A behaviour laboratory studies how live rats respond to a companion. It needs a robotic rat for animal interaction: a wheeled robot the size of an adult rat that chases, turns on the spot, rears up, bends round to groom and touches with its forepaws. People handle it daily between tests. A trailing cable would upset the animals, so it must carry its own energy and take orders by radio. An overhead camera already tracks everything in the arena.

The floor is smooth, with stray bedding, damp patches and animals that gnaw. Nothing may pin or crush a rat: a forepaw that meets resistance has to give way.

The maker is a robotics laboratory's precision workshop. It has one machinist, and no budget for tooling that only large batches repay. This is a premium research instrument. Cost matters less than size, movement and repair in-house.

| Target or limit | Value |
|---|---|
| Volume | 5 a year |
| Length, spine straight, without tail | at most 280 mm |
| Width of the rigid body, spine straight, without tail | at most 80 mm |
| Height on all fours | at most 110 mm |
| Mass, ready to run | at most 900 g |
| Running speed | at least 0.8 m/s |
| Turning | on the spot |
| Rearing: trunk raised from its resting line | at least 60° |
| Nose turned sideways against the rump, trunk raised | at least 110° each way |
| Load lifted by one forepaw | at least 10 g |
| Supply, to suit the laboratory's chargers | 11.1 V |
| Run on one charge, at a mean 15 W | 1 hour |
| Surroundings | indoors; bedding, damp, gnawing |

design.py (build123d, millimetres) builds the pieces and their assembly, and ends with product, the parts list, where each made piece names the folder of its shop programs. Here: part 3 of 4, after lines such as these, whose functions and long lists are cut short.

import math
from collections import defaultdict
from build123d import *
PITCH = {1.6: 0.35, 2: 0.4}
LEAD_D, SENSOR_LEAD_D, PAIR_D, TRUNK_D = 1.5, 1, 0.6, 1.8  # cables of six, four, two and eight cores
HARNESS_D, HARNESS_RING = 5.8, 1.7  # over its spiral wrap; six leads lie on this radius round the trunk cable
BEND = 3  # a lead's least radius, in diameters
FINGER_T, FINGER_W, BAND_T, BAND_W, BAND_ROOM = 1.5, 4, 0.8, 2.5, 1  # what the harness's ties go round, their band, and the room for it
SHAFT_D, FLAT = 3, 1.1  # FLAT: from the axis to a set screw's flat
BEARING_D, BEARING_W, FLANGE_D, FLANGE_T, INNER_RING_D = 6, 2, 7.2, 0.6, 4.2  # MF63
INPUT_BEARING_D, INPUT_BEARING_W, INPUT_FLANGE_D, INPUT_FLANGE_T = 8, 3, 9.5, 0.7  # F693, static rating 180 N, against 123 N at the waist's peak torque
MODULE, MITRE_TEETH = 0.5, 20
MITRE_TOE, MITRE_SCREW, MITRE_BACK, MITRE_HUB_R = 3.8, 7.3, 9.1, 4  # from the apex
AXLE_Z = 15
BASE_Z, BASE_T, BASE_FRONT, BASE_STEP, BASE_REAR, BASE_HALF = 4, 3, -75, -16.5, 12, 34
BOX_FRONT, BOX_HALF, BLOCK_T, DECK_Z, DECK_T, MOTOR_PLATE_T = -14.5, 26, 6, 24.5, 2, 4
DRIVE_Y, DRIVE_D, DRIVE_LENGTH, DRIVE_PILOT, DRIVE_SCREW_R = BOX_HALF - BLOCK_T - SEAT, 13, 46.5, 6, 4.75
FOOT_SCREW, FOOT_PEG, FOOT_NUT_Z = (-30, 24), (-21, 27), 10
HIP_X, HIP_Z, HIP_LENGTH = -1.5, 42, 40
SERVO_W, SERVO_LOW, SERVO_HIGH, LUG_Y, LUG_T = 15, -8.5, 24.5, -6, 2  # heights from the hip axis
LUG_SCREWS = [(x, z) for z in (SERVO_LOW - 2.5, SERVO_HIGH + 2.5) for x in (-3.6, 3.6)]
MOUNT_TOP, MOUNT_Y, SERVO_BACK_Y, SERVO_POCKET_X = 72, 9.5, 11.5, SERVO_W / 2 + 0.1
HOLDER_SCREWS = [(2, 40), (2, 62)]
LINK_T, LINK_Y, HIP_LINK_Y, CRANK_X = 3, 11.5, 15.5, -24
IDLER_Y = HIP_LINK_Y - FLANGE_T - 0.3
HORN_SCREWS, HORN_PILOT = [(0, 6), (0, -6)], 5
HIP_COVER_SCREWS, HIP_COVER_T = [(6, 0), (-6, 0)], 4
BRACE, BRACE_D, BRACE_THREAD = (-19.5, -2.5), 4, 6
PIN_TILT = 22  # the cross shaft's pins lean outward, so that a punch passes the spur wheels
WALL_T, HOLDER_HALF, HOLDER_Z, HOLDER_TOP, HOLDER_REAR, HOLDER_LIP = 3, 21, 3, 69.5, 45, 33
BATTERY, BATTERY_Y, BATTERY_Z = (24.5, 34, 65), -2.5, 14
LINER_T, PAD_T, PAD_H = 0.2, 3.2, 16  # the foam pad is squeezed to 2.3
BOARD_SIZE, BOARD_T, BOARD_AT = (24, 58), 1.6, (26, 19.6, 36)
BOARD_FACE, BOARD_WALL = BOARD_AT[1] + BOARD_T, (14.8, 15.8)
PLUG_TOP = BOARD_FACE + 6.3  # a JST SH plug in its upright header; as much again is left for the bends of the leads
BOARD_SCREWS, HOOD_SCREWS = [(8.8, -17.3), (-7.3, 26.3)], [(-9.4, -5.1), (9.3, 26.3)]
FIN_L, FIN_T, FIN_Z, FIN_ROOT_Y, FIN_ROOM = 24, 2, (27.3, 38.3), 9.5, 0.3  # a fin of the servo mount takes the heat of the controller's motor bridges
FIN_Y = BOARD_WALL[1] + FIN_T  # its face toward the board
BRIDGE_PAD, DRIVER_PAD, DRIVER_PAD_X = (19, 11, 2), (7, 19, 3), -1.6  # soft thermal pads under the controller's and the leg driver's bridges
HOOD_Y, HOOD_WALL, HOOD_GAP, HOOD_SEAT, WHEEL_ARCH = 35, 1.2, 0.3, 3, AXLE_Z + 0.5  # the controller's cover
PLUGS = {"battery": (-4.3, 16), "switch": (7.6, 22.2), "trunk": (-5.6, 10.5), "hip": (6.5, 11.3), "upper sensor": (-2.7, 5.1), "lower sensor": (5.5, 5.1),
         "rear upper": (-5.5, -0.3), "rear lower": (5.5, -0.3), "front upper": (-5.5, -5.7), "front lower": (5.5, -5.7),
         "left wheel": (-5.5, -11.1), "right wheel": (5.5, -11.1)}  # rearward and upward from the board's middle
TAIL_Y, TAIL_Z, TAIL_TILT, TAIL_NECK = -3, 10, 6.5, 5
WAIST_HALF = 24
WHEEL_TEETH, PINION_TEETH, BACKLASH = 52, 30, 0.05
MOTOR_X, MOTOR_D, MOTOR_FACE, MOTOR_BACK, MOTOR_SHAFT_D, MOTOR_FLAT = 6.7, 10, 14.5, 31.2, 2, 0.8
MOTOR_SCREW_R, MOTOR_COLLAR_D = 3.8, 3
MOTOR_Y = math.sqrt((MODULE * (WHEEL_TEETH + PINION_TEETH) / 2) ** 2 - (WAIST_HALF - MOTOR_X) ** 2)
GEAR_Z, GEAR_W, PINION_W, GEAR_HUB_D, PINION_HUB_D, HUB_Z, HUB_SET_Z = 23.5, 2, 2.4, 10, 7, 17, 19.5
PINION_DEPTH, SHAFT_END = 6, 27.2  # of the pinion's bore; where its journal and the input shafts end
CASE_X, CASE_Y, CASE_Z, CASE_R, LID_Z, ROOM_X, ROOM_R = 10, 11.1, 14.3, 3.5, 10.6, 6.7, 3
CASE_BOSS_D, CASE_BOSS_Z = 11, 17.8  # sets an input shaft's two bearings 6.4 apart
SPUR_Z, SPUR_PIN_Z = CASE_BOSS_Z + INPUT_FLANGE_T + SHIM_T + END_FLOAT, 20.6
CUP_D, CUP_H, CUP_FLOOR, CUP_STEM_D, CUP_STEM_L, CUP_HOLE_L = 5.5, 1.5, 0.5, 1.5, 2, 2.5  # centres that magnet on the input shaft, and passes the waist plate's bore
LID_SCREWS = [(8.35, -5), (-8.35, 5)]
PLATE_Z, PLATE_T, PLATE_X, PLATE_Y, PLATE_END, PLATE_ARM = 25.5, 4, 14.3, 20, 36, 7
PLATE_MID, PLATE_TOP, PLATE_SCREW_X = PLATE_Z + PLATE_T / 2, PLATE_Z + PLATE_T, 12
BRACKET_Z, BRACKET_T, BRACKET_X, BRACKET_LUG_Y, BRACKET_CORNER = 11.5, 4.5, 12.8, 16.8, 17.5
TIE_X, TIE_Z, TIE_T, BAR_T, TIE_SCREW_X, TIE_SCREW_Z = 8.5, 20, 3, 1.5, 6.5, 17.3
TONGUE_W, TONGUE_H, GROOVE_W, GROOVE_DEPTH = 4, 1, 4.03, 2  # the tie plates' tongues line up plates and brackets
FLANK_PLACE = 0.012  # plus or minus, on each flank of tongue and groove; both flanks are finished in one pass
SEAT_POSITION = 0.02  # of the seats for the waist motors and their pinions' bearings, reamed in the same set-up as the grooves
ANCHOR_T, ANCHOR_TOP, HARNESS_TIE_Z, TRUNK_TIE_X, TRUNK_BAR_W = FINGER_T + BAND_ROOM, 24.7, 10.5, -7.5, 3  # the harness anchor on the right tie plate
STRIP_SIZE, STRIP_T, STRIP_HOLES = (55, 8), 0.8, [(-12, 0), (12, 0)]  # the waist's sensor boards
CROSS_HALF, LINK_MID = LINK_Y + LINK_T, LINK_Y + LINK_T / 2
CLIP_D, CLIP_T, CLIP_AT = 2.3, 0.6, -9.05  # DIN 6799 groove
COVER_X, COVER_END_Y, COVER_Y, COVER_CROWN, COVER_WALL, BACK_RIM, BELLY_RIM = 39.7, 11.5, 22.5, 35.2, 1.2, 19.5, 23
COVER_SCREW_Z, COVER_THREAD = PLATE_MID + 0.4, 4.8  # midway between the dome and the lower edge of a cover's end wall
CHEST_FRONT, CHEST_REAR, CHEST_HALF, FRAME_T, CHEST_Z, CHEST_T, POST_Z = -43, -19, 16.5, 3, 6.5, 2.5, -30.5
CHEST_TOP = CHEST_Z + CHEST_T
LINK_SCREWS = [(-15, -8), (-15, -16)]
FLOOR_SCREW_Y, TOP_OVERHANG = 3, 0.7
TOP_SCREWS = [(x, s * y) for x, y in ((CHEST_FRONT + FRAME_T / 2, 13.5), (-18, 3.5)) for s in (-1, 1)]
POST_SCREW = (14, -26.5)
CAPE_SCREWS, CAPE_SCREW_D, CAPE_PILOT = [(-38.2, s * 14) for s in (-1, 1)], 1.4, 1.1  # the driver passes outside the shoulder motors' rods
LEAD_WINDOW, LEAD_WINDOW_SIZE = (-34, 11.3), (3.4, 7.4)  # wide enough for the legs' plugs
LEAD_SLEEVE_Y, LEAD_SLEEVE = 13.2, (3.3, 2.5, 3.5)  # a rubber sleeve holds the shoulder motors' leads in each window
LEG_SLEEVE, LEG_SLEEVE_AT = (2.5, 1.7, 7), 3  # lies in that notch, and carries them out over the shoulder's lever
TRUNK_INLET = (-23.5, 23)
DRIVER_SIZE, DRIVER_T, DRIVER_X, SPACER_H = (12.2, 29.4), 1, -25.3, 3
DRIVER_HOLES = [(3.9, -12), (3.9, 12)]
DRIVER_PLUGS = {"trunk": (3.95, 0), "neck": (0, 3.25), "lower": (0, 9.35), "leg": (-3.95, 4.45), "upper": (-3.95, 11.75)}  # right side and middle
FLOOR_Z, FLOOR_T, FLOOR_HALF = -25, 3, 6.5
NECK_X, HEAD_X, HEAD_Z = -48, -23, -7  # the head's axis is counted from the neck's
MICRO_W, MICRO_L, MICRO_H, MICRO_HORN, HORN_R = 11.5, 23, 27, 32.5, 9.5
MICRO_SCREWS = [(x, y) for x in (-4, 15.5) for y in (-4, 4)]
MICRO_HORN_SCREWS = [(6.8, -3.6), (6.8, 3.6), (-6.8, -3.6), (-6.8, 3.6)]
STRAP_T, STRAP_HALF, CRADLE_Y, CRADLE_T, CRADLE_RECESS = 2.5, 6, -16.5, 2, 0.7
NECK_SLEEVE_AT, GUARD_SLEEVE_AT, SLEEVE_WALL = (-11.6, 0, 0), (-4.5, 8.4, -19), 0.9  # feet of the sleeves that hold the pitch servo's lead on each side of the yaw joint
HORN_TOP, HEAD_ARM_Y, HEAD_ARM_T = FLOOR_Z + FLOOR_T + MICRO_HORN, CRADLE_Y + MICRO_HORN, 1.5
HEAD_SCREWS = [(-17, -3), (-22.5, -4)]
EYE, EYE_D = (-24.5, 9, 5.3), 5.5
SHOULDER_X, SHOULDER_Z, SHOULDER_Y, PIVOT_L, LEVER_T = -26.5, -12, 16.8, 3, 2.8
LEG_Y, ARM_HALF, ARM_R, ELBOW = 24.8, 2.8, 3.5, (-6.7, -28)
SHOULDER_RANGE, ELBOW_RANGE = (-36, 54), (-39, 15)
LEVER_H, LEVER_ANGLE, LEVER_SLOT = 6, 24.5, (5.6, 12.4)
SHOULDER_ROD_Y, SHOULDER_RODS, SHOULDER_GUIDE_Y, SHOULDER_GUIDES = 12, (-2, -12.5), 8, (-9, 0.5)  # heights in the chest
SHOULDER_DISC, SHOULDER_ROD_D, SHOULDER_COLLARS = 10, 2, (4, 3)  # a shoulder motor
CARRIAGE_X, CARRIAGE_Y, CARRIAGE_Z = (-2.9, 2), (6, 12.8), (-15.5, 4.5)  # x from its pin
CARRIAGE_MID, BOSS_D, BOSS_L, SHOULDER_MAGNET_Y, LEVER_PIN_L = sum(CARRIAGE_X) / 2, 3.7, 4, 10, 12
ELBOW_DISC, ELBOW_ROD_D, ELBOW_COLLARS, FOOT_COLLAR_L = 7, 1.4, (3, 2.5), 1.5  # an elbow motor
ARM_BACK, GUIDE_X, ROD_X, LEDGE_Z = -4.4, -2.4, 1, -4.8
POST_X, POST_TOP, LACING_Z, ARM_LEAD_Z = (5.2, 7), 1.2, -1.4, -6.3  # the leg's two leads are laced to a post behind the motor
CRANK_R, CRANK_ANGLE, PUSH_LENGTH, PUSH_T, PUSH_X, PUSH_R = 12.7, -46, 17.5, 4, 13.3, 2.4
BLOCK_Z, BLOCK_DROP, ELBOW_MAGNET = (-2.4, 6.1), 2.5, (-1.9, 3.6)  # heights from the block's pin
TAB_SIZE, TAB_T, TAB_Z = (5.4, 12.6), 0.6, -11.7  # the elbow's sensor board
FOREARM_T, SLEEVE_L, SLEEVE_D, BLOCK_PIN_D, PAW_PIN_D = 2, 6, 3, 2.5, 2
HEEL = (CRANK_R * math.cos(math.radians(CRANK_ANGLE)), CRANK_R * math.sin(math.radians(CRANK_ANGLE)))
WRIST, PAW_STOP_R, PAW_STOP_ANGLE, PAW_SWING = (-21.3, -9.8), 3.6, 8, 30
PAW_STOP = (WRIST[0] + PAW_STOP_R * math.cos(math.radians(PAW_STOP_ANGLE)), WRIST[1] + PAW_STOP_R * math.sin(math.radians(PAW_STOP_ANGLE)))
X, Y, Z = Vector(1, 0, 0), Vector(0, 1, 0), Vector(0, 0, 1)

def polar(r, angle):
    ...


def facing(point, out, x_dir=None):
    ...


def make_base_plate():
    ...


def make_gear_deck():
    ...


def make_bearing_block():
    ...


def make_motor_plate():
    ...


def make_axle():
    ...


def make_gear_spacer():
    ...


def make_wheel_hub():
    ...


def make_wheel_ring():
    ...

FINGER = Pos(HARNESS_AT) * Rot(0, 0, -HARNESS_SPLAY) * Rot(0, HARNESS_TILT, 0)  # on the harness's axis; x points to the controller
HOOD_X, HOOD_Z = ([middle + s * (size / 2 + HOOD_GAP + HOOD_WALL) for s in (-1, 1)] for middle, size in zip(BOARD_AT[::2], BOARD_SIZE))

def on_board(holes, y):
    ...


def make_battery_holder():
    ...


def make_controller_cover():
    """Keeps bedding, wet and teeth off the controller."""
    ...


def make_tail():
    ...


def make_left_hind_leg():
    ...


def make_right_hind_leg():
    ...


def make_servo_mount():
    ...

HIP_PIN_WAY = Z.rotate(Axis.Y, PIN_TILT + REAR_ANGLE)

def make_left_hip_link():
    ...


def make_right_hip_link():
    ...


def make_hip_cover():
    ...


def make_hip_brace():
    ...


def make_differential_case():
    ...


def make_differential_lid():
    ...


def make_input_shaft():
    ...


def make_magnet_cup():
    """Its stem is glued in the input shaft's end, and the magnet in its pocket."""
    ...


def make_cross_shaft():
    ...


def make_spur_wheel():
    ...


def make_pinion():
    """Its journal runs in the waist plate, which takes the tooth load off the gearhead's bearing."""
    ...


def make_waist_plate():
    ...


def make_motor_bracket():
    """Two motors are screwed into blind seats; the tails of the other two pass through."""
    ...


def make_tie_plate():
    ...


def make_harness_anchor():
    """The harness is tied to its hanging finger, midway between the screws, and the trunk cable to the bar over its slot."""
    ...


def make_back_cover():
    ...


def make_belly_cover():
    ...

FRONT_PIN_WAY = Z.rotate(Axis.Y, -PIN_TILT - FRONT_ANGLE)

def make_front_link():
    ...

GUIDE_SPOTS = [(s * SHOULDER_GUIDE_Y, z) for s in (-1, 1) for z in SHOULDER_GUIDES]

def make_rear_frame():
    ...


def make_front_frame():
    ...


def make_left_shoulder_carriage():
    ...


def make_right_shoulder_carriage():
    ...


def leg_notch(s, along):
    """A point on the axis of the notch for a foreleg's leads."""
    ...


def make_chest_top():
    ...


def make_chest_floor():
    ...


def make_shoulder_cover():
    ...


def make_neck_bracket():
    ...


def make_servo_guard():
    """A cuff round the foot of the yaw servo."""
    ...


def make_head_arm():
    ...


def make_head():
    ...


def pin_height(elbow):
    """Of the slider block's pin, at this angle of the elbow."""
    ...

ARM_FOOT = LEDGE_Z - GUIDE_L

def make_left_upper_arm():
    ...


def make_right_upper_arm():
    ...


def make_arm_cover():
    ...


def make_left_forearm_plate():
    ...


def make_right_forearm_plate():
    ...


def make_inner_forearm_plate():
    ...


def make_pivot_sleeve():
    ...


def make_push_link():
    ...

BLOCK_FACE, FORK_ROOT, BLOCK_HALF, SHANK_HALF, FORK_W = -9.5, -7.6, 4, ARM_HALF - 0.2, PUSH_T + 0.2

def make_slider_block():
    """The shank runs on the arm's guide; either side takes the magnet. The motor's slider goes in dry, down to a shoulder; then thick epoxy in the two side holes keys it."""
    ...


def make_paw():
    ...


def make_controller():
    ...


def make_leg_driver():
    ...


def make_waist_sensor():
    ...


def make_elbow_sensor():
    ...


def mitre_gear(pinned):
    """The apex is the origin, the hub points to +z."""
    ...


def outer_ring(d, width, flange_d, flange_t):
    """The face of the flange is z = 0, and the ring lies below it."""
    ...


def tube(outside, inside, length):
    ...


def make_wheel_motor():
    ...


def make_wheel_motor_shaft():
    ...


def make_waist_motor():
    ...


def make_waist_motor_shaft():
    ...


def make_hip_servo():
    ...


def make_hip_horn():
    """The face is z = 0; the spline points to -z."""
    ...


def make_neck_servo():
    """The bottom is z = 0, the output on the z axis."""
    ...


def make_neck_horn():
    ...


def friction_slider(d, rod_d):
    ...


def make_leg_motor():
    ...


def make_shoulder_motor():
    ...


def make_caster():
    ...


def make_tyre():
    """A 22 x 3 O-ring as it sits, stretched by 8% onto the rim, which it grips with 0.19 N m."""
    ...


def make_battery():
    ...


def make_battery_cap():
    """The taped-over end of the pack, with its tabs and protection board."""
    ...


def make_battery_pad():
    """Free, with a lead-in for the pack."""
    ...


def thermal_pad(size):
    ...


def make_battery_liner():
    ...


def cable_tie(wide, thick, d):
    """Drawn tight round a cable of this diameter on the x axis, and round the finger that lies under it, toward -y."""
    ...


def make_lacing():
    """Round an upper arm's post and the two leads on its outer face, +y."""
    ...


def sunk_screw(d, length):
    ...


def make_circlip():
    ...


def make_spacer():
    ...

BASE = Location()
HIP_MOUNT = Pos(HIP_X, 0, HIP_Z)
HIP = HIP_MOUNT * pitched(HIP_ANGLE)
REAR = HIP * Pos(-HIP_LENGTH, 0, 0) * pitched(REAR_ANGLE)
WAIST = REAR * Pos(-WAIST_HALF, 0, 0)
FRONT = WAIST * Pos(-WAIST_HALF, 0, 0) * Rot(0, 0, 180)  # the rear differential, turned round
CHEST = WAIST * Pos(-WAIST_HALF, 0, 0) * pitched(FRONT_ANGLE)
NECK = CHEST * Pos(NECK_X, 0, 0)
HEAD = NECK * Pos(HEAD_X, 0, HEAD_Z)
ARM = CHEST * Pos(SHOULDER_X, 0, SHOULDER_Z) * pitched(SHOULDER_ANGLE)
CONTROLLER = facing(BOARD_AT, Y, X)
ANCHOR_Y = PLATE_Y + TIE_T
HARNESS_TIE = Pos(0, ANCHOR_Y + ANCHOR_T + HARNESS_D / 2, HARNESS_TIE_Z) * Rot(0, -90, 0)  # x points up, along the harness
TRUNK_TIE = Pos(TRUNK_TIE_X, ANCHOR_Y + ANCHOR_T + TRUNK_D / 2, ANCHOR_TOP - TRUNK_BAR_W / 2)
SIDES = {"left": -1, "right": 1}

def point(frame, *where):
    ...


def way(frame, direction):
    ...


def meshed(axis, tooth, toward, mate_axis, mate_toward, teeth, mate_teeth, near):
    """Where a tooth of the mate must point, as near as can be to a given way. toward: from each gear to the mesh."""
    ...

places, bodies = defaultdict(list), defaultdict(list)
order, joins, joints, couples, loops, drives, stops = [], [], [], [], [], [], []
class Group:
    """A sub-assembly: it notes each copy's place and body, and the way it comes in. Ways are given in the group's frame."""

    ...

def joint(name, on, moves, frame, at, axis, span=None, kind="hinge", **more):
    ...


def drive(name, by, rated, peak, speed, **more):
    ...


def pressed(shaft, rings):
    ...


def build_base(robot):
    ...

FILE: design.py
def build_differential(end, frame, crossing):
    """crossing: the body that the cross shaft belongs to."""
    case, tooth = f"{end} case", Z.rotate(Axis.Y, PIN_TILT)
    box, lid = Group(f"{end} differential", frame), Group(f"{end} lid", frame)
    housing = box.put("Differential case", case, BASE)
    for s in (-1, 1):
        box.bearing(housing, case, crossing, (0, s * MITRE_BACK, 0), Y * -s, [Y * -s * 3, Z * 20])
    inputs = {}

    def upright(name, s, group, wall):
        body, out = f"{end} {name} input", Z * s
        phase = meshed(Y, tooth, out, out, Y, MITRE_TEETH, MITRE_TEETH, X)
        rings = [group.bearing(wall, case, body, out * MITRE_BACK, -out, out * -25, "Input bearing")]
        stem = Group(body, frame)
        shaft = stem.put("Input shaft", body, facing(out * MITRE_TOE, out, phase))
        gear = stem.put("Pinned mitre gear", body, facing((0, 0, 0), out, phase), -out * 10)
        stem.pin(gear, body, out * MITRE_SCREW, phase)
        group.take(stem, -out * 45)  # over a tubular anvil in the empty outer seat, as on the axles
        rings.append(group.bearing(wall, case, body, out * (CASE_BOSS_Z + INPUT_FLANGE_T), out, out * 14, "Input bearing"))
        pressed(shaft, rings)
        joint(body, case, body, frame, out * 12, out)
        inputs[s] = dict(body=body, shaft=shaft, gear=gear, phase=phase)

    upright("lower", -1, box, housing)
    passive = box.put("Pinned mitre gear", crossing, facing((0, 0, 0), Y, tooth), Z * 20)
    box.put("Cross shaft", crossing, facing((0, 0, 0), Y, tooth), Y * -32)  # slides through both bearings by hand; gear and circlip shut their inner rings in
    box.pin(passive, crossing, Y * MITRE_SCREW, tooth)
    box.put("Circlip", crossing, facing(Y * (CLIP_AT + 0.025), Y, -Z), Z * 16)
    upright("upper", 1, lid, lid.put("Differential lid", case, BASE))
    box.take(lid, Z * 12)
    box.screws("Cap screw M1.6x8", case, [(x, y, CASE_Z) for x, y in LID_SCREWS], Z)
    for s, one in inputs.items():
        one["spur"] = one["body"].replace("input", "spur wheel")
        body, out = one["body"], Z * s
        box.put("Shim", body, facing(out * SPUR_Z, out), out * 12)
        one["wheel"] = box.put("Spur wheel", one["spur"], facing(out * GEAR_Z, out, one["phase"]), out * 12)
        box.pin(one["wheel"], one["spur"], out * SPUR_PIN_Z, one["phase"])
        box.put("Shim", body, facing(out * (GEAR_Z + GEAR_W / 2), -out), out * 6)
        box.bearing(None, "waist", body, out * (PLATE_Z - FLANGE_T), -out, out * 6)  # slides onto the relieved end by hand, between shim and magnet cup
        cup = box.fix("Magnet cup", body, facing(out * SHAFT_END, out), out * 6, one["shaft"], "glue")
        box.fix("Diametric magnet 4x1.5", body, facing(out * (SHAFT_END + CUP_FLOOR), out), out * 6, cup, "glue")
        joint(one["spur"], "waist", one["spur"], frame, Z * s * GEAR_Z, Z * s)
        loops.append({"between": [one["spur"], one["body"]], "at": point(frame, out * SPUR_PIN_Z + one["phase"] * SHAFT_D / 2), "axis": way(frame, one["phase"])})
        couples.append({"follows": one["body"], "drive": f"{end} pitch", "ratio": 1, "between": [one["gear"], passive]})
    return box, inputs

def build_waist():
    waist, core = Group("waist", WAIST), Group("motor block", WAIST)
    ends = {"rear": (1, *build_differential("rear", REAR, "hip")), "front": (-1, *build_differential("front", FRONT, "chest"))}
    half = {1: BASE, -1: Rot(180, 0, 0)}
    motors = {}
    for s, name in ((1, "upper"), (-1, "lower")):
        pair, out = Group(f"{name} motors", WAIST), Z * s
        pair.put("Motor bracket", "waist", half[s] * Pos(0, 0, BRACKET_Z))
        for end, (e, _, inputs) in ends.items():
            body, centre = f"{end} {name} motor", Vector(e * MOTOR_X, e * s * MOTOR_Y, 0)
            line = (centre - X * e * WAIST_HALF).normalized()
            tooth = meshed(out, inputs[s]["phase"].rotate(Axis.Z, 90 - 90 * e), line, out, -line, WHEEL_TEETH, PINION_TEETH, Vector(e, 0.3 * e * s, 0))
            by = pair.unit([("Waist motor", "waist", facing(centre + out * MOTOR_FACE, out, X)), ("Waist motor shaft", body, facing(centre + out * MOTOR_FACE, out, tooth))], out * -15)
            pair.screws("Countersunk screw M1.6x4", "waist", [centre + X * t * MOTOR_SCREW_R + out * (BRACKET_Z + BRACKET_T) for t in (-1, 1)], out)
            motors[end, s] = dict(body=body, centre=centre, tooth=tooth, by=by)
            joint(body, "waist", body, WAIST, centre + out * (MOTOR_FACE - 2), out)
        core.take(pair, None if s > 0 else Z * -65)

    def pinions(s, group):
        for end, (e, _, inputs) in ends.items():
            motor = motors[end, s]
            pinion = motor["pinion"] = group.put("Pinion", motor["body"], facing(motor["centre"] + Z * s * GEAR_Z, Z * s, motor["tooth"]), Z * s * 16)
            group.set_screw(motor["body"], motor["centre"] + Z * s * HUB_SET_Z, motor["tooth"], MOTOR_FLAT)
            couples.append({"follows": motor["body"], "drive": inputs[s]["spur"], "ratio": -WHEEL_TEETH / PINION_TEETH, "between": [pinion, inputs[s]["wheel"]]})

    def plate(s, come):
        group = Group("upper plate" if s > 0 else "lower plate", WAIST)
        wall = group.put("Waist plate", "waist", half[s] * Pos(0, 0, PLATE_Z))
        for end in ends:
            motor, flange = motors[end, s], Z * s * (PLATE_Z - FLANGE_T)
            ring = group.bearing(wall, "waist", motor["body"], motor["centre"] + flange, Z * -s)
            joins.append([ring, motor["pinion"], "glue"])  # it slides onto the journal with a demountable retaining compound, so that no force goes through the gearhead
        waist.take(group, come)
        for t in (-1, 1):
            waist.screws("Cap screw M2x5", "waist", [(u * PLATE_SCREW_X, t * (PLATE_Y + BAR_T), s * PLATE_MID) for u in (-1, 1)], Y * t)
        waist.put("Waist sensor", "waist", facing(Z * s * PLATE_TOP, Z * s, X * s), Z * s * 8)
        waist.screws("Pan screw M1.6x4", "waist", [(x, y, s * (PLATE_TOP + STRIP_T)) for x, y in STRIP_HOLES], Z * s)

    pinions(-1, core)
    for t in (-1, 1):
        core.put("Tie plate", "waist", facing(Y * t * PLATE_Y, Y * t, X), Y * t * 10)
    for t, s in ((-1, -1), (-1, 1), (1, -1)):
        core.screws("Cap screw M2x6", "waist", [(u * TIE_SCREW_X, t * (PLATE_Y + TIE_T), s * TIE_SCREW_Z) for u in (-1, 1)], Y * t)
    core.put("Harness anchor", "waist", Pos(0, ANCHOR_Y, 0), Y * 8)
    core.screws("Countersunk screw M2x8", "waist", [(u * TIE_SCREW_X, ANCHOR_Y + ANCHOR_T, TIE_SCREW_Z) for u in (-1, 1)], Y)
    waist.take(core)
    plate(-1, Z * -12)
    for _, box, _ in ends.values():
        waist.take(box, Z * 66)
    pinions(1, waist)
    plate(1, Z * 12)
    waist.put("Belly cover", "waist", half[-1], Z * -15)
    for e in (-1, 1):
        waist.screws("Nylon screw M1.6x8", "waist", [(e * COVER_X, 0, -COVER_SCREW_Z)], X * e)
    joint("rear pitch", "hip", "rear case", REAR, (0, 0, 0), Y, [-10, 42], after={"hip": 7.5})  # the belly lifts clear of the wheel motors first
    joint("rear yaw", "rear case", "waist", REAR, (0, 0, 0), Z, [-80, 80], after={"hip": 27, "rear pitch": 26})  # the trunk lifts clear of the hind legs first
    joint("front yaw", "waist", "front case", FRONT, (0, 0, 0), Z, [-65, 65], after={"hip": 25})
    joint("front pitch", "front case", "chest", CHEST, (0, 0, 0), Y, [-17, 5], after={"hip": 20})
    for end in ends:
        drive(f"{end} pitch", motors[end, 1]["by"], 0.23, 0.45, 250, **{"with": f"{end} yaw"})
        drive(f"{end} yaw", motors[end, -1]["by"], 0.23, 0.45, 250, **{"with": f"{end} pitch"})
    return waist


def build_hip(robot):
    by = robot.unit([("Hip servo", "base", HIP_MOUNT), ("Hip horn", "hip", HIP * facing(Y * -HIP_LINK_Y, -Y, X))], X * -25)
    robot.screws("Pan screw M2x6", "base", [point(HIP_MOUNT, x, LUG_Y - LUG_T, z) for x, z in LUG_SCREWS], -Y)
    joint("hip", "base", "hip", HIP, (0, 0, 0), Y, [-8, 38], after={"rear pitch": 16})  # the trunk lifts clear of the wheel motors first
    drive("hip", by, 0.45, 0.9, 300)
    robot.frame, outer = HIP, HIP_LINK_Y + LINK_T
    links = {-1: robot.put("Left hip link", "hip", BASE, Y * -10)}
    robot.screws("Countersunk screw M2x6", "hip", [(x, -outer, z) for x, z in HORN_SCREWS], -Y)
    robot.put("Hip brace", "hip", facing((BRACE[0], 0, BRACE[1]), Y), Y * 40)
    robot.screws("Black countersunk screw M2x8", "hip", [(BRACE[0], -outer, BRACE[1])], -Y)
    robot.take(build_waist(), Y * 70)
    link = Group("right hip link", HIP)
    links[1] = link.put("Right hip link", "hip", BASE)
    ring = link.bearing(links[1], "hip", "base", Y * (HIP_LINK_Y - FLANGE_T), -Y)
    robot.take(link, Y * 15)
    pressed(robot.screws("Shoulder screw M2", "base", [Y * IDLER_Y], Y)[0], [ring])
    robot.screws("Black countersunk screw M2x8", "hip", [(BRACE[0], outer, BRACE[1])], Y)
    for s in (-1, 1):
        robot.pin(links[s], "hip", (-HIP_LENGTH, s * LINK_MID, 0), HIP_PIN_WAY)
        robot.put("Hip cover", "hip", facing(Y * s * outer, Y * s, X), Y * s * 10)
        robot.screws("Countersunk screw M2x10" if s < 0 else "Countersunk screw M2x6", "hip", [(x, s * (outer + HIP_COVER_T), z) for x, z in HIP_COVER_SCREWS], Y * s)
    robot.frame = CHEST
    for s in (-1, 1):
        robot.pin(robot.put("Front link", "chest", Pos(0, s * LINK_MID, 0), Y * s * 20), "chest", Y * s * LINK_MID, FRONT_PIN_WAY)
    robot.frame = WAIST
    robot.put("Back cover", "waist", BASE, Z * 20)
    for e in (-1, 1):
        robot.screws("Nylon screw M1.6x8", "waist", [(e * COVER_X, 0, COVER_SCREW_Z)], X * e)


def build_foreleg(side, s):
    arm, fore, push, paw, slide = (f"{side} {name}" for name in ("upper arm", "forearm", "push link", "paw", "elbow slider"))
    leg, mid, out = Group(f"{side} foreleg", ARM), Y * s * LEG_Y, Y * s
    bone = leg.put(f"{side.title()} upper arm", arm, BASE)
    pin = mid + Vector(PUSH_X, 0, pin_height(0))
    carriage = Group(slide, ARM)
    fork = carriage.put("Slider block", slide, Pos(pin))
    carriage.fix("Magnet 3x1", slide, facing(mid + out * SHANK_HALF + Vector(ELBOW_MAGNET[0], 0, pin.Z + ELBOW_MAGNET[1]), -out), out * 6, fork, "glue")
    leg.take(carriage, X * 12)
    leg.fix("Guide 2x28", arm, Pos(mid + Vector(GUIDE_X, 0, ARM_FOOT)), Z * 32, bone, "press")
    by = leg.unit([("Leg motor", arm, Pos(mid + Vector(ROD_X, 0, LEDGE_Z))), ("Leg slider", slide, Pos(mid + Vector(ROD_X, 0, pin.Z + BLOCK_DROP)))], Z * 32)
    face = facing((ELBOW[0], s * (LEG_Y + ARM_HALF), 0), out, X * -s)
    leg.fix("Elbow sensor", arm, face * Pos(0, TAB_Z), out * 8, bone, "glue")
    leg.fix("Arm cover", arm, face, out * 8, bone, "glue")
    leg.tie("Lacing", arm, facing(mid + Vector(sum(POST_X) / 2, 0, LACING_Z), Z, X * s), bone)
    elbow = mid + Vector(ELBOW[0], 0, ELBOW[1])
    heel, wrist, stop = (elbow + Vector(x, 0, z) for x, z in (HEEL, WRIST, PAW_STOP))
    leg.put("Push link", push, facing(heel, (pin - heel).cross(Y), pin - heel), (heel - pin).normalized() * 12)
    dowel_pin = leg.put("Dowel 2.5x8", slide, facing(pin - out * BLOCK_HALF, out), out * 10)
    leg.unit([("Pivot sleeve", fore, facing(spot, Y)) for spot in (elbow, heel)], out * 10)
    plate, reach = Group(fore, ARM), SLEEVE_L / 2 + FOREARM_T
    inner = plate.put("Inner forearm plate", fore, Pos(elbow - out * (reach - FOREARM_T / 2)))
    pivot = plate.put("Dowel 2x10", fore, facing(wrist - out * reach, out), out * 8)
    limit = plate.put("Dowel 2x6", fore, facing(stop - out * reach, out), out * 8)
    toes = plate.put("Paw", paw, Pos(wrist), out * 12)
    leg.take(plate, out * -14)
    outer = leg.put(f"{side.title()} forearm plate", fore, Pos(elbow + out * (reach - FOREARM_T / 2)), out * 8)
    leg.screws("Black countersunk screw M1.6x10", fore, [elbow + out * reach, heel + out * reach], out, 14)
    joins.extend([[by[0], bone, "glue"], [by[1], fork, "glue"], [dowel_pin, fork, "press"], [pivot, inner, "press"], [limit, inner, "press"], [pivot, outer, "press"]])
    joint(f"{side} elbow", arm, fore, ARM, elbow, Y, list(ELBOW_RANGE))
    joint(slide, arm, slide, ARM, mid + Vector(GUIDE_X, 0, pin.Z), Z, kind="slide")
    joint(push, fore, push, ARM, heel, Y)
    joint(paw, fore, paw, ARM, wrist, Y, [0, PAW_SWING], holds_by="load")
    stops.extend({"joint": paw, "at": angle, "between": [toes, limit]} for angle in (0, PAW_SWING))
    stops.extend({"joint": f"{side} elbow", "at": angle, "between": [fork, bone]} for angle in ELBOW_RANGE)
    loops.append({"between": [push, slide], "at": point(ARM, pin), "axis": way(ARM, Y)})
    drive(f"{side} elbow", by, 0.005, 0.005, 100)  # 0.5 N on 13 mm or more, less the guide's friction; under more, the slider slips
    return leg


def build_neck(chest):
    neck, skull_group = Group("neck", NECK), Group("head", HEAD)
    bracket = neck.put("Neck bracket", "neck", BASE)
    neck.fix("Lead sleeve", "neck", facing(NECK_SLEEVE_AT, -Z), Z * -6, bracket, "glue")
    by = neck.unit([("Neck servo", "neck", facing((HEAD_X, CRADLE_Y, HEAD_Z), Y, -Z)), ("Neck horn", "head", facing((HEAD_X, HEAD_ARM_Y, HEAD_Z), Y, -Z))], Y * 35)
    neck.screws("Black countersunk screw M1.6x6", "neck", [(HEAD_X + v, CRADLE_Y - CRADLE_T, HEAD_Z - u) for u, v in MICRO_SCREWS], -Y)
    chest.take(neck, X * -30)
    chest.screws("Shoulder screw M2", "chest", [(NECK_X, 0, FLOOR_Z)], -Z)
    chest.screws("Pan screw M1.6x6", "neck", [(NECK_X + x, y, HORN_TOP + STRAP_T) for x, y in MICRO_HORN_SCREWS[:2]], Z)
    shell = skull_group.put("Head", "head", BASE)
    for s in (-1, 1):
        skull_group.fix("Eye", "head", Pos(EYE[0], s * EYE[1], EYE[2]), Vector(-0.45, 0.8 * s, 0.4) * 8, shell, "glue")
    skull_group.put("Head arm", "head", Pos(0, HEAD_ARM_Y, 0), Y * 8)
    skull_group.screws("Tapping screw 1.7x5", "head", [(x, HEAD_ARM_Y + HEAD_ARM_T, z) for x, z in HEAD_SCREWS], Y)
    chest.take(skull_group, [Y * 0.2, X * -35])
    chest.screws("Pan screw M1.6x5", "head", [(NECK_X + HEAD_X + v, HEAD_ARM_Y + HEAD_ARM_T, HEAD_Z - u) for u, v in MICRO_HORN_SCREWS], Y)
    joint("neck yaw", "chest", "neck", NECK, (0, 0, 0), Z, [-65, 65], after={"hip": 10, "left shoulder": -20})  # with the left foreleg swung back
    joint("neck pitch", "neck", "head", HEAD, Y * 10, Y, [-25, 35])
    drive("neck pitch", by, 0.06, 0.15, 400)


def build_chest():
    chest, floor = Group("chest", CHEST), Group("neck servo", NECK)
    front = chest.put("Front frame", "chest", Pos(CHEST_FRONT, 0, 0))
    chest.screws("Pan screw M1.6x3", "chest", [(CHEST_FRONT, s * POST_SCREW[0], POST_SCREW[1]) for s in (-1, 1)], -X)
    guides = [chest.fix("Guide 2x28" if z == SHOULDER_GUIDES[0] else "Guide 2x24", "chest", facing((CHEST_FRONT, y, z), X), X * 8, front, "press") for y, z in GUIDE_SPOTS]
    pin_x, pin_z, pin_end = SHOULDER_X - LEVER_H * math.tan(math.radians(LEVER_ANGLE)), SHOULDER_Z + LEVER_H, SHOULDER_Y + PIVOT_L
    carriages = {}
    for side, s in SIDES.items():
        slide = f"{side} shoulder slider"
        group = Group(slide, CHEST)
        carriages[side] = group.put(f"{side.title()} shoulder carriage", slide, Pos(pin_x, 0, 0))
        group.fix("Dowel 2x12", slide, facing((pin_x, s * pin_end, pin_z), Y * -s), Y * s * 8, carriages[side], "press")
        group.fix("Magnet 3x2", slide, facing((pin_x + CARRIAGE_MID, s * SHOULDER_MAGNET_Y, CARRIAGE_Z[1]), -Z), Z * 6, carriages[side], "glue")
        chest.take(group, X * 22)
    rear = chest.put("Rear frame", "chest", BASE, X * 15)
    joins.extend([guide, rear, "press"] for guide in guides)  # the four guides tie the frames together
    floor.put("Chest floor", "chest", Pos(0, 0, FLOOR_Z))
    by = floor.unit([("Neck servo", "chest", Pos(0, 0, FLOOR_Z + FLOOR_T)), ("Neck horn", "neck", Pos(0, 0, HORN_TOP))], Z * 10)
    yaw_servo = by[0]
    drive("neck yaw", by, 0.06, 0.15, 400)
    floor.screws("Countersunk screw M1.6x8", "chest", [(x, y, FLOOR_Z) for x, y in MICRO_SCREWS], -Z)
    chest.take(floor, X * -25)
    chest.screws("Cap screw M1.6x8", "chest", [(CHEST_FRONT + FRAME_T / 2, s * FLOOR_SCREW_Y, POST_Z) for s in (-1, 1)], -Z)
    chest.put("Chest top", "chest", Pos(0, 0, CHEST_Z), X * 30)
    chest.screws("Countersunk screw M1.6x6", "chest", [(x, y, CHEST_TOP) for x, y in TOP_SCREWS], Z)
    for side, s in SIDES.items():
        slide, arm = f"{side} shoulder slider", f"{side} upper arm"
        for z in SHOULDER_RODS:
            rod = Vector(0, s * SHOULDER_ROD_Y, z)
            by = chest.unit([("Shoulder motor", "chest", facing(rod + X * CHEST_FRONT, -X)), ("Shoulder slider", slide, facing(rod + X * (pin_x + CARRIAGE_MID), -X))], X * -28)
            joins.extend([[by[0], front, "glue"], [by[1], carriages[side], "glue"]])
        chest.take(build_foreleg(side, s), Y * s * 15)
        chest.screws("Shoulder screw M2", "chest", [(SHOULDER_X, s * SHOULDER_Y, SHOULDER_Z)], Y * s)
        joint(f"{side} shoulder", "chest", arm, ARM, Y * s * (SHOULDER_Y + PIVOT_L / 2), Y, list(SHOULDER_RANGE), after={f"{side} elbow": -35})
        joint(slide, "chest", slide, CHEST, (pin_x, s * SHOULDER_GUIDE_Y, SHOULDER_GUIDES[0]), X, kind="slide")
        stops.extend({"joint": f"{side} shoulder", "at": angle, "between": [carriages[side], frame]} for angle, frame in zip(SHOULDER_RANGE, (front, rear)))
        loops.append({"between": [arm, slide], "type": "slot", "at": point(CHEST, pin_x, s * (SHOULDER_Y + PIVOT_L / 2), pin_z), "axis": way(CHEST, Y), "along": way(CHEST, Z.rotate(Axis.Y, -LEVER_ANGLE))})
        drive(f"{side} shoulder", by, 0.01, 0.01, 200)  # this motor and its twin, 1 N each, on 6 mm or more, less the guides' friction
    cuff = Group("servo guard", NECK)  # goes on after the shoulder motors, whose way it would bar
    guard = cuff.fix("Servo guard", "chest", Pos(0, 0, FLOOR_Z + FLOOR_T), None, yaw_servo, "glue")
    cuff.fix("Lead sleeve", "chest", facing(GUARD_SLEEVE_AT, -Z), Z * -6, guard, "glue")
    chest.take(cuff, X * -14)
    chest.unit([("Spacer", "chest", Pos(DRIVER_X + x, y, CHEST_TOP)) for x, y in DRIVER_HOLES], Z * 8)
    chest.fix("Driver thermal pad", "chest", Pos(DRIVER_X + DRIVER_PAD_X, 0, CHEST_TOP), Z * 8, "Chest top-1", "glue")
    chest.put("Leg driver", "chest", Pos(DRIVER_X, 0, CHEST_TOP + SPACER_H), Z * 10)
    chest.screws("Pan screw M1.6x6", "chest", [(DRIVER_X + x, y, CHEST_TOP + SPACER_H + DRIVER_T) for x, y in DRIVER_HOLES], Z)
    build_neck(chest)
    return chest


def build_robot():
    robot = Group("robot")
    build_base(robot)
    build_hip(robot)
    robot.frame = CHEST
    robot.take(build_chest(), X * -40)
    for s in (-1, 1):
        robot.screws("Pan screw M2x5", "chest", [(x, s * CHEST_HALF, z) for x, z in LINK_SCREWS], Y * s)
    robot.frame = BASE
    for side, s in SIDES.items():
        leg = Group(f"{side} hind leg")
        leg.put(f"{side.title()} hind leg", "base", BASE)
        leg.put("Nut M2", "base", Pos(FOOT_SCREW[0], s * FOOT_SCREW[1], FOOT_NUT_Z), [Z * 3, X * -25])
        robot.take(leg, [Z * 3, Y * s * 30])
        robot.screws("Countersunk screw M2x8", "base", [(FOOT_SCREW[0], s * FOOT_SCREW[1], BASE_Z)], -Z)
    holder = robot.put("Battery holder", "base", BASE, X * 35)
    robot.screws("Countersunk screw M2x6", "base", [(BASE_REAR + WALL_T, y, z) for y, z in HOLDER_SCREWS], X)
    robot.fix("Controller thermal pad", "base", facing((BOARD_AT[0], FIN_Y, sum(FIN_Z) / 2), Y, X), Y * 10, "Servo mount-1", "glue")
    robot.put("Controller", "base", CONTROLLER, Y * 20)
    robot.screws("Tapping screw 1.7x5", "base", [point(CONTROLLER, u, v, BOARD_T) for u, v in BOARD_SCREWS], Y)
    robot.fix("Tail", "base", Pos(HOLDER_REAR, TAIL_Y, TAIL_Z) * Rot(TAIL_TILT, 0, 0), X * 8, holder, "snap")
    robot.fix("Battery liner", "base", Pos(BASE_REAR + WALL_T, BATTERY_Y, BATTERY_Z), [X * 4, Z * 60], holder, "glue")
    robot.fix("Battery pad", "base", Pos(HOLDER_REAR - WALL_T, BATTERY_Y, HOLDER_LIP - 1 - PAD_H), [X * -4, Z * 25], holder, "glue")

    # Every lead is plugged in and tied down before the last two covers go on.
    robot.tie("Cable tie", "base", FINGER, holder)
    robot.frame = WAIST
    robot.tie("Cable tie", "waist", HARNESS_TIE, "Harness anchor-1")
    robot.tie("Small cable tie", "waist", TRUNK_TIE * Rot(0, 180, 0), "Harness anchor-1")
    robot.frame = CHEST
    for s in (-1, 1):
        robot.fix("Lead sleeve", "chest", Pos(LEAD_WINDOW[0], s * LEAD_SLEEVE_Y, CHEST_TOP), Z * 6, "Chest top-1", "glue")
        robot.fix("Leg lead sleeve", "chest", facing(leg_notch(s, LEG_SLEEVE_AT), leg_notch(s, 0) - leg_notch(s, 1)), Z * 6, "Chest top-1", "glue")
    robot.put("Shoulder cover", "chest", BASE, Z * 20)
    for x, y in CAPE_SCREWS:
        robot.put("Tapping screw 1.4x6", "chest", facing((x, y, CHEST_Z), -Z), [Z * -6.2, Y * y])  # in from the side, over the shoulder motor's rod
    robot.frame = BASE
    robot.put("Controller cover", "base", BASE, Y * 16)
    robot.screws("Tapping screw 1.7x8", "base", on_board(HOOD_SCREWS, BOARD_FACE + HOOD_SEAT), Y, 22)
    battery, cap = robot.unit([(piece, "base", Pos(BASE_REAR + WALL_T + LINER_T + BATTERY[0] / 2, BATTERY_Y, BATTERY_Z)) for piece in ("Battery", "Battery cap")], Z * 60)
    joins.extend([[cap, battery, "glue"], [battery, holder, "rests"]])  # the foam presses the pack against the wall; it lifts out by hand for charging
    order.extend(robot.steps)


def bent(d, *corners):
    """Spots of a lead that runs straight from corner to corner, and round each at its least radius."""
    corners = [Vector(corner) for corner in corners]
    runs = [(b - a).normalized() for a, b in zip(corners, corners[1:])]
    spots = [Axis(corners[0], runs[0])]
    for corner, onward, before, after in zip(corners[1:], corners[2:], runs, runs[1:]):
        reach = min(BEND * d * math.tan(math.radians(before.get_angle(after)) / 2), (onward - corner).length)
        spots += [Axis(corner - before * reach, before), Axis(corner + after * reach, after)]
    return spots + [Axis(corners[-1], runs[-1])]


def course(*stretches):
    """stretches: a body, its frame, and spots in that frame. A spot is a point, or an axis where the heading is fixed. Gives body, point and heading."""
    spots = [(body, Vector(point(frame, spot.position)), Vector(way(frame, spot.direction))) if isinstance(spot, Axis) else (body, Vector(point(frame, spot)), None)
             for body, frame, *rest in stretches for spot in rest]
    chords = [Vector(), *[(b[1] - a[1]).normalized() if b[1] != a[1] else Vector() for a, b in zip(spots, spots[1:])], Vector()]
    return [(body, at, (before + after).normalized() if fixed is None else fixed) for (body, at, fixed), before, after in zip(spots, chords, chords[1:])]


def abreast(line, offset):
    """The course of one lead in a bundle, from its offset where the bundle starts."""
    spots, before = [], line[0][2]
    for body, at, heading in line:
        offset, before = offset - (before + heading) * offset.dot(heading) / (1 + before.dot(heading)), heading
        spots.append((body, at + offset, heading))
    return spots


def cable(d, finish, line):
    apart = line[:1] + [b for a, b in zip(line, line[1:]) if (b[1] - a[1]).length > 0.3]
    return {"d": d, "finish": finish, "through": [[body, list(at), list(heading)] for body, at, heading in apart]}


def to_plug(name, d, *corners):
    """Under the controller's cover, past these corners, and square into the mated plug."""
    x, z = BOARD_AT[0] + PLUGS[name][0], BOARD_AT[2] + PLUGS[name][1]
    return bent(d, *corners, (x, PLUG_TOP + BEND * d, z), (x, PLUG_TOP, z))


def driver_plug(name, s=1):
    x, y = DRIVER_PLUGS[name]
    return Vector(DRIVER_X + x, s * y, CHEST_TOP + SPACER_H + DRIVER_T + 2)

# Rails
#   11.1 V, 1.4 A mean, 5 A with every drive stalled: pack with its own protection, XT30 plug, 5 A fuse, and a 13 A P-channel transistor that the stop switch works.
#   6 V, 3 A: step-down converter on the controller; a 1.1 A resettable fuse guards the trunk cable.
#   3.3 V, 0.25 A: linear regulator from 6 V, for processor, radio, encoders and angle sensors; a second one on the leg driver.
#   24 V, 0.12 A: step-up converter on the leg driver, with 12 uF at its output and 82 pF across its divider, for the piezo motors.
# Drives and their leads
#   2 wheel motors (11.1 V, 0.9 A peak) and 4 waist motors (11.1 V, 0.45 A peak): a DRV8231A bridge each on the controller, which limits the current to that peak
#     and reports it, so that the processor lets go of a stalled motor. Each motor has a fixed lead of six 32 AWG cores with a plug, for winding and encoder.
#   4 absolute angle sensors read magnets on the differentials' input shafts, so the waist knows its pose when it is switched on: a four-core lead from each sensor board.
#   These six leads and the trunk cable cross hip and rear waist as one harness, in a spiral wrap.
#   Hip servo (6 V, 1.2 A peak): three-core lead from the controller.
#   Trunk cable along the right flank: three cores each for 6 V and ground, and a serial line to the leg driver under the shoulder cover.
#   4 shoulder motors (24 V, 0.5 W) and 2 elbow motors (24 V, 0.25 W): four DRV8231 bridges on the leg driver, 40 to 120 kHz. Each shoulder motor has a plug of its own.
#   4 Hall sensors read magnets on the legs' carriages: the shoulders' sit under the leg driver, the elbows' under the arm covers, on the same plug as that leg's motor.
#   2 neck servos (6 V, 0.4 A peak): three-core leads, each with its plug on the leg driver.
# There are no brakes. The stop switch, a lever on top of the controller's cover, cuts every rail; on a radio timeout or a low pack the processor stops every drive.
# The robot has no charger: the pack comes out, and an outside charger takes its plug and its balance lead.
def harness():
    leads, grey, red, amber, orange, brown, black = [], "#c4c4cc plastic", "#d8322c plastic", "#d08a28 plastic", "#e2702a plastic", "#5a2a22 plastic", "black rubber"

    def lead(d, finish, *stretches):
        leads.append(cable(d, finish, course(*stretches)))

    x, y, pack = BOARD_AT[0] + PLUGS["battery"][0], BOARD_FACE + 2.6, Pos(0, BATTERY_Y, 0)
    for k, colour in ((0, red), (3, black)):
        lead(2.6, colour, ("base", pack, (30 + k, -13.5, 79.5), (29.3 + k, -9.5, 82.8), (27 + k, -2, 84.5 + k / 3), (22.5 + k, 11, 84.5 + k / 2), (20.5 + k, 23, 79.5 + k / 2)),
             ("base", BASE, Axis((x - 2.5 + 5 * k / 3, y, HOOD_Z[1] - 1), -Z)))
    for k, colour in ((0, orange), (0.7, "#2848c0 plastic"), (1.4, "white plastic"), (2.1, black)):  # balance lead, tucked in
        lead(0.7, colour, ("base", pack, (28 + k, 12, 79.3), (27.6 + k, 14, 83), (27 + k, 18, 84.5), (27 + k, 20.5, 81), (27.5 + k, 18.5, 74)))

    # The harness, in a spiral wrap from tie to tie. It leaves the waist in line with the yaw axis, and hangs in a loop of 112 mm; its ties are never more than 86 mm apart.
    mouth = BAND_W / 2 + 1.5
    loop = course(("waist", WAIST * HARNESS_TIE, Axis(X * mouth, -X), Axis(X * -BAND_W / 2, -X)), ("waist", WAIST, (-0.4, 29.2, -1), Axis((0.6, 33, -13.5), (0.22, 0.45, -1))),
                  ("hip", BASE, Axis((-40, 45.5, 32), (1, 0.3, 0.2))), ("base", BASE, Axis((-13, 40.7, 55), (1, -0.7, 0.8)), (-2.7, 34.5, 60.2)), ("base", FINGER, Axis(X * -BAND_W / 2, X), Axis(X * mouth, X)))
    leads.append(cable(HARNESS_D, grey, loop))
    wrapped = Vector(point(HARNESS_TIE, mouth, 0, 0))

    def in_harness(name, d, place, before, lane):
        """place: across the bundle at the waist's tie; before: the stretches that lead there; lane: x and y at which it runs down between the controller's plugs."""
        inner = abreast(loop, Vector(way(WAIST, place)))
        _, end, heading = inner[-1]
        plug_z, (x, y) = BOARD_AT[2] + PLUGS[name][1], lane
        corners = [end, end + heading * 1.5, (x, y, end.Z - 1), *[(x, y, plug_z + 6.5)] * (name != "trunk")]
        leads.append(cable(d, grey, course(*before) + inner + course(("base", BASE, *to_plug(name, d, *corners)))))

    def to_tie(s, x, place):
        """Corners from the notch in a waist cover into the wrap: from the top (s = 1) straight down, from the bottom up the flank and over."""
        z, (u, y, top), turn = PLATE_TOP + LEAD_D / 2 + 0.1, wrapped + place, 2 * BEND * LEAD_D
        if s > 0:
            return [(x, y, z), (u, y, top + 6), (u, y, top)]
        return [(x, 26, -z), (x, 24, -18), (x, 24, -10), (u - turn, y, 5), (u - turn, y, top + turn / 2), (u, y, top + turn / 2), (u, y, top)]

    ring = lambda angle: Vector(*polar(HARNESS_RING, angle))
    for name, e, s, angle, lane in (("rear upper", 1, -1, 120, (26.4, 32)), ("front upper", -1, -1, 240, (26.4, 30.4)), ("rear lower", 1, 1, 0, (28, 32)), ("front lower", -1, 1, 300, (28, 30.4))):
        x, y, z = MOTOR_X + MOTOR_D / 2, -e * s * MOTOR_Y, PLATE_TOP + 0.9  # s: the end of the waist at which the motor has its encoder
        out, bar = x + BEND * LEAD_D, 1.7  # the lead leaves the encoder over its slot, and turns back to the middle of the right side
        over = [(out, 2, z + 1.8), (bar, 2, z + 2.3), (bar, 13, z + 1.7), (bar, 19, z)] if y > 0 else [(out, 4, z + 1.6), (bar, 17, z)]
        corners = [(e * u, v, s * w) for u, v, w in [(x, y, z), (out, y, z), *over]]
        in_harness(name, LEAD_D, ring(angle), [("waist", WAIST, *bent(LEAD_D, *corners, *to_tie(s, e * bar, ring(angle))))], lane)
    for name, s, angle, lane in (("upper sensor", 1, 60, (24.9, 30.5)), ("lower sensor", -1, 180, (29.5, 30.5))):
        corners = [(0, 3.5, s * (PLATE_TOP + STRIP_T + 0.9)), (0, 18, s * (PLATE_TOP + 0.9)), *to_tie(s, 0, ring(angle))]
        in_harness(name, SENSOR_LEAD_D, ring(angle), [("waist", WAIST, *bent(SENSOR_LEAD_D, *corners))], lane)
    (x, z), tie = TRUNK_INLET, TRUNK_TIE.position
    in_harness("trunk", TRUNK_D, Vector(), [("chest", CHEST, driver_plug("trunk"), (x + 1.4, 2, z - 2.5), (x, 9, z - 0.2), (x, 12, z), (x, CHEST_HALF, z), (x, 24, z - 2), (x + 2, 33, z - 12), (x + 12, 35, z - 18)),
                                            ("waist", WAIST, (-26, 33, 9), (-17, 28.5, 20), *bent(TRUNK_D, tie - X * 1.5, (0, tie.Y, tie.Z), wrapped + Z * 2, wrapped))],
               (BOARD_AT[0] + PLUGS["trunk"][0], PLUG_TOP + BEND * TRUNK_D))

    nose, wall = BOX_FRONT - DRIVE_LENGTH, HOOD_X[0]
    for side, s in SIDES.items():
        turn = [(nose - 4, -DRIVE_Y - 0.5, 13), (nose - 8, -DRIVE_Y + 2.5, 11.5), (nose - 9, 0, 12.5), (nose - 7.5, 10, 15.5), (nose - 5, 18, 16.6)] if s < 0 else [(nose - 4, DRIVE_Y + 0.8, 15.5), (nose - 6.5, 14.5, 16), (nose - 4, 18, 16.5)]
        lane = 19.2 - 0.8 * s
        inside = [(wall - 3, 29.5, 32), (wall + 2.5, 32, 32)] if s < 0 else [(wall - 3, 27.8, 32), (wall + 2, 29.8, 32), (wall + 6, 29.8, 27.6), (wall + 13, 32, 27.6)]
        lead(LEAD_D, grey, ("base", BASE, (nose, s * DRIVE_Y, AXLE_Z), *turn, (nose + 1, lane, 17), (-36, lane, 20), (-18, lane, 27.5), (-4, lane + 0.2, 28.2), (4, lane + 5, 30.4),
                            *to_plug(f"{side} wheel", LEAD_D, *inside)))

        def to_driver(name, u, v):
            """Up through the sleeve in the chest top's window at this place in it, and over to a plug."""
            x, y = LEAD_WINDOW[0] + u, s * (LEAD_SLEEVE_Y + v)
            return [(x, y, CHEST_TOP - LEAD_SLEEVE[2]), (x, y, CHEST_TOP), (x, y, 14.5), (-31, y - s * 0.7, 17.7 + v), driver_plug(name, s)]

        disc, (upper, lower) = CHEST_FRONT - 1, SHOULDER_RODS
        lead(PAIR_D, amber, ("chest", CHEST, (disc, s * 17, upper), (-42, s * 18, upper - 0.5), (-39, s * 16, upper + 1), (-35, s * 14.5, 2), *to_driver("upper", 0, 0.7)))
        lead(PAIR_D, amber, ("chest", CHEST, (disc, s * 14, lower - 4.6), (disc, s * 16.2, -23.3), (-42, s * 17.5, -26), (-39, s * 16.2, -25), (-39.2, s * 15.3, -19), (-39.2, s * 15.3, -4), (-36.5, s * 14.8, 1.5), *to_driver("lower", -0.4, -0.2)))

        # The leads of elbow motor and sensor: from the lacing on the arm's post, in a loop of 33 mm outside the lever's plane, to the sleeve in the chest top
        face, post, plug = LEG_Y + ARM_HALF + SENSOR_LEAD_D / 2, sum(POST_X) / 2, driver_plug("leg", s)
        inward = course(("chest", CHEST, *bent(SENSOR_LEAD_D, leg_notch(s, LEG_SLEEVE_AT + LEG_SLEEVE[2]), leg_notch(s, 0), leg_notch(s, 0) + Z * 9, plug + Vector(0.5, s * 7.5, 5.3), plug + Z * 5.3, plug)))
        swing = course((f"{side} upper arm", ARM, *[Axis((post, s * face, LACING_Z + k), Z) for k in (-0.6, 0.6)]), ("chest", CHEST, (-18.5, s * 31.3, -2), (-20.8, s * 29.7, 6)))
        for d, colour, shift, start in ((PAIR_D, amber, -0.5, [(ROD_X + 2.3, s * (LEG_Y + 2.6), LEDGE_Z + 1)]),
                                        (SENSOR_LEAD_D, grey, 0.3, [(ELBOW[0], s * (face + TAB_T), ARM_LEAD_Z), Axis((ELBOW[0] + ARM_R, s * (face + TAB_T), ARM_LEAD_Z), X), Axis((post - 3, s * face, ARM_LEAD_Z), X)])):
            from_arm = course((f"{side} upper arm", ARM, *start, (post + shift, s * face, LACING_Z - 0.6)))[:-1]
            leads.append(cable(d, colour, from_arm + abreast(swing, Vector(way(ARM, X * shift))) + abreast(inward, Vector(way(CHEST, Z * -shift)))))

    servo = 1.2  # a servo's round lead
    lead(servo, orange, ("base", BASE, (HIP_X + 3, SERVO_BACK_Y, 62), (HIP_X + 4, 15, 60), (4.5, 18, 54), (7.5, 24.5, 51), *to_plug("hip", servo, (wall - 1, 28.2, 50.7), (wall + 5, 28.2, 50.7), (32.5, 28.4, 57))))
    back = MICRO_L - MICRO_W / 2
    lead(servo, orange, ("chest", CHEST, (NECK_X + back, 0, -3), (-28, 0.6, 0), (-30, 0.8, 5), (-33.5, 0.8, 7.5), (-34.5, 1, 12), (-32.5, 2, 15.5), (-28, 3, 17), driver_plug("neck")))

    # The pitch servo's lead: a loop of 31 mm between the sleeves on bracket and guard crosses the yaw joint, far below the strap; then under the carriage and up behind the yaw servo
    upper, lower, length, rise, wire = Vector(NECK_SLEEVE_AT), Vector(GUARD_SLEEVE_AT), LEAD_SLEEVE[2], back + 1.4, 0.8
    flat = CRADLE_Y - BEND * wire  # its three wires cross the cradle's end wall side by side, inside the left forearm's way
    ribbon = course(("neck", NECK, *bent(wire, (HEAD_X - 1, CRADLE_Y, -7), (HEAD_X - 1, flat, -7), (-13.4, flat, -6), (-13.4, -15.5, -5.6))[:-1]))
    line = course(("neck", NECK, Axis((-15.2, -11, -3.5), (-0.1, 1, 0.7)), (-13, -7.7, 1.8), (-10.8, -3.2, 6.2), Axis(upper + Z * length, -Z), Axis(upper, -Z), (-13.6, 6, -6.5)),
                  ("chest", NECK, (-8, 12.3, -7.7), *bent(wire, lower + Z * length, (lower.X, lower.Y, -23), (2, 7.5, -23), (rise + 0.5, 7.5, -21.3), (rise, -2, -20.5), (rise, -0.7, 6), (14, -0.6, 7.8), (13.5, -0.8, 11.5))),
                  ("chest", CHEST, (-33, -1.4, 14.8), (-28.8, -2.8, 17.2), driver_plug("neck", -1)))
    for k, angle, colour in ((1, 90, orange), (0, 330, red), (-1, 210, brown)):
        u, w = polar(0.6 * wire, angle)
        leads.append(cable(wire, colour, abreast(ribbon, Vector(way(NECK, Z * k * wire))) + abreast(line, Vector(way(NECK, Vector(u, -0.57 * w, 0.82 * w))))))
    return leads


def made(folder, material, finish, **more):
    return {"folder": folder, "material": material, "finish": finish, **more}


def tapped(d, *runs):
    return [{"male": False, "d": d, "pitch": PITCH[d], "from": list(a), "to": list(b)} for a, b in runs]


def threaded(d, start, end):
    return [{"male": True, "d": d, "pitch": PITCH[d], "from": [0, 0, start], "to": [0, 0, end]}]


def grooves_and_seats(seat_d):
    """Of waist plate and motor bracket, which line up each motor with its pinion's bearing."""
    flanks = [{"at": [t * GROOVE_W / 2, s * (PLATE_Y - 0.5), 1], "place": FLANK_PLACE} for s in (-1, 1) for t in (-1, 1)]
    return flanks + [{"at": [s * MOTOR_X, s * MOTOR_Y, 1], "d": seat_d, "position": SEAT_POSITION} for s in (-1, 1)]


def bought(name, finish, material, grams=None, **more):
    return {"bought": name, "finish": finish, "material": material, **({"grams": grams} if grams else {}), **more}


if __name__ == "__main__":
    build_robot()

    def copies(name, piece):
        return [place * piece for place in places[name]]

    assembly = Compound(children=[
        *copies("Base plate", make_base_plate()),  # Base plate
        *copies("Gear deck", make_gear_deck()),  # Gear deck
        *copies("Bearing block", make_bearing_block()),  # Bearing block
        *copies("Motor plate", make_motor_plate()),  # Motor plate
        *copies("Axle", make_axle()),  # Axle
        *copies("Gear spacer", make_gear_spacer()),  # Gear spacer
        *copies("Wheel hub", make_wheel_hub()),  # Wheel hub
        *copies("Wheel ring", make_wheel_ring()),  # Wheel ring
        *copies("Battery holder", make_battery_holder()),  # Battery holder
        *copies("Controller cover", make_controller_cover()),  # Controller cover
        *copies("Tail", make_tail()),  # Tail
        *copies("Left hind leg", make_left_hind_leg()),  # Left hind leg
        *copies("Right hind leg", make_right_hind_leg()),  # Right hind leg
        *copies("Servo mount", make_servo_mount()),  # Servo mount
        *copies("Left hip link", make_left_hip_link()),  # Left hip link
        *copies("Right hip link", make_right_hip_link()),  # Right hip link
        *copies("Hip cover", make_hip_cover()),  # Hip cover
        *copies("Hip brace", make_hip_brace()),  # Hip brace
        *copies("Differential case", make_differential_case()),  # Differential case
        *copies("Differential lid", make_differential_lid()),  # Differential lid
        *copies("Input shaft", make_input_shaft()),  # Input shaft
        *copies("Magnet cup", make_magnet_cup()),  # Magnet cup
        *copies("Cross shaft", make_cross_shaft()),  # Cross shaft
        *copies("Spur wheel", make_spur_wheel()),  # Spur wheel
        *copies("Pinion", make_pinion()),  # Pinion
        *copies("Waist plate", make_waist_plate()),  # Waist plate
        *copies("Motor bracket", make_motor_bracket()),  # Motor bracket
        *copies("Tie plate", make_tie_plate()),  # Tie plate
        *copies("Harness anchor", make_harness_anchor()),  # Harness anchor
        *copies("Back cover", make_back_cover()),  # Back cover
        *copies("Belly cover", make_belly_cover()),  # Belly cover
        *copies("Front link", make_front_link()),  # Front link
        *copies("Rear frame", make_rear_frame()),  # Rear frame
        *copies("Front frame", make_front_frame()),  # Front frame
        *copies("Left shoulder carriage", make_left_shoulder_carriage()),  # Left shoulder carriage
        *copies("Right shoulder carriage", make_right_shoulder_carriage()),  # Right shoulder carriage
        *copies("Chest top", make_chest_top()),  # Chest top
        *copies("Chest floor", make_chest_floor()),  # Chest floor
        *copies("Shoulder cover", make_shoulder_cover()),  # Shoulder cover
        *copies("Neck bracket", make_neck_bracket()),  # Neck bracket
        *copies("Head arm", make_head_arm()),  # Head arm
        *copies("Head", make_head()),  # Head
        *copies("Left upper arm", make_left_upper_arm()),  # Left upper arm
        *copies("Right upper arm", make_right_upper_arm()),  # Right upper arm
        *copies("Arm cover", make_arm_cover()),  # Arm cover
        *copies("Left forearm plate", make_left_forearm_plate()),  # Left forearm plate
        *copies("Right forearm plate", make_right_forearm_plate()),  # Right forearm plate
        *copies("Inner forearm plate", make_inner_forearm_plate()),  # Inner forearm plate
        *copies("Pivot sleeve", make_pivot_sleeve()),  # Pivot sleeve
        *copies("Push link", make_push_link()),  # Push link
        *copies("Slider block", make_slider_block()),  # Slider block
        *copies("Paw", make_paw()),  # Paw
        *copies("Controller", make_controller()),  # Controller
        *copies("Leg driver", make_leg_driver()),  # Leg driver
        *copies("Waist sensor", make_waist_sensor()),  # Waist sensor
        *copies("Elbow sensor", make_elbow_sensor()),  # Elbow sensor
        *copies("Mitre gear", mitre_gear(pinned=False)),  # Mitre gear
        *copies("Pinned mitre gear", mitre_gear(pinned=True)),  # Pinned mitre gear
        *copies("Wheel motor", make_wheel_motor()),  # Wheel motor
        *copies("Wheel motor shaft", make_wheel_motor_shaft()),  # Wheel motor shaft
        *copies("Waist motor", make_waist_motor()),  # Waist motor
        *copies("Waist motor shaft", make_waist_motor_shaft()),  # Waist motor shaft
        *copies("Hip servo", make_hip_servo()),  # Hip servo
        *copies("Hip horn", make_hip_horn()),  # Hip horn
        *copies("Neck servo", make_neck_servo()),  # Neck servo
        *copies("Neck horn", make_neck_horn()),  # Neck horn
        *copies("Leg motor", make_leg_motor()),  # Leg motor
        *copies("Leg slider", friction_slider(ELBOW_COLLARS[0], ELBOW_ROD_D)),  # Leg slider
        *copies("Shoulder motor", make_shoulder_motor()),  # Shoulder motor
        *copies("Shoulder slider", friction_slider(SHOULDER_COLLARS[0], SHOULDER_ROD_D)),  # Shoulder slider
        *copies("Caster", make_caster()),  # Caster
        *copies("Tyre", make_tyre()),  # Tyre
        *copies("Battery", make_battery()),  # Battery
        *copies("Battery cap", make_battery_cap()),  # Battery cap
        *copies("Servo guard", make_servo_guard()),  # Servo guard
        *copies("Nylon screw M1.6x8", sunk_screw(1.6, 8)),  # Nylon screw M1.6x8
        *copies("Battery pad", make_battery_pad()),  # Battery pad
        *copies("Battery liner", make_battery_liner()),  # Battery liner
        *copies("Controller thermal pad", thermal_pad(BRIDGE_PAD)),  # Controller thermal pad
        *copies("Driver thermal pad", thermal_pad(DRIVER_PAD)),  # Driver thermal pad
        *copies("Cable tie", cable_tie(FINGER_W, FINGER_T, HARNESS_D)),  # Cable tie
        *copies("Small cable tie", cable_tie(TRUNK_BAR_W, ANCHOR_T, TRUNK_D)),  # Small cable tie
        *copies("Lacing", make_lacing()),  # Lacing
        *copies("Lead sleeve", tube(*LEAD_SLEEVE)),  # Lead sleeve
        *copies("Leg lead sleeve", tube(*LEG_SLEEVE)),  # Leg lead sleeve
        *copies("Circlip", make_circlip()),  # Circlip
        *copies("Spacer", make_spacer()),  # Spacer
        *copies("Bearing outer ring", outer_ring(BEARING_D, BEARING_W, FLANGE_D, FLANGE_T)),  # Bearing outer ring
        *copies("Bearing inner ring", tube(INNER_RING_D, SHAFT_D, BEARING_W)),  # Bearing inner ring
        *copies("Input bearing outer ring", outer_ring(INPUT_BEARING_D, INPUT_BEARING_W, INPUT_FLANGE_D, INPUT_FLANGE_T)),  # Input bearing outer ring
        *copies("Input bearing inner ring", tube(INNER_RING_D, SHAFT_D, INPUT_BEARING_W)),  # Input bearing inner ring
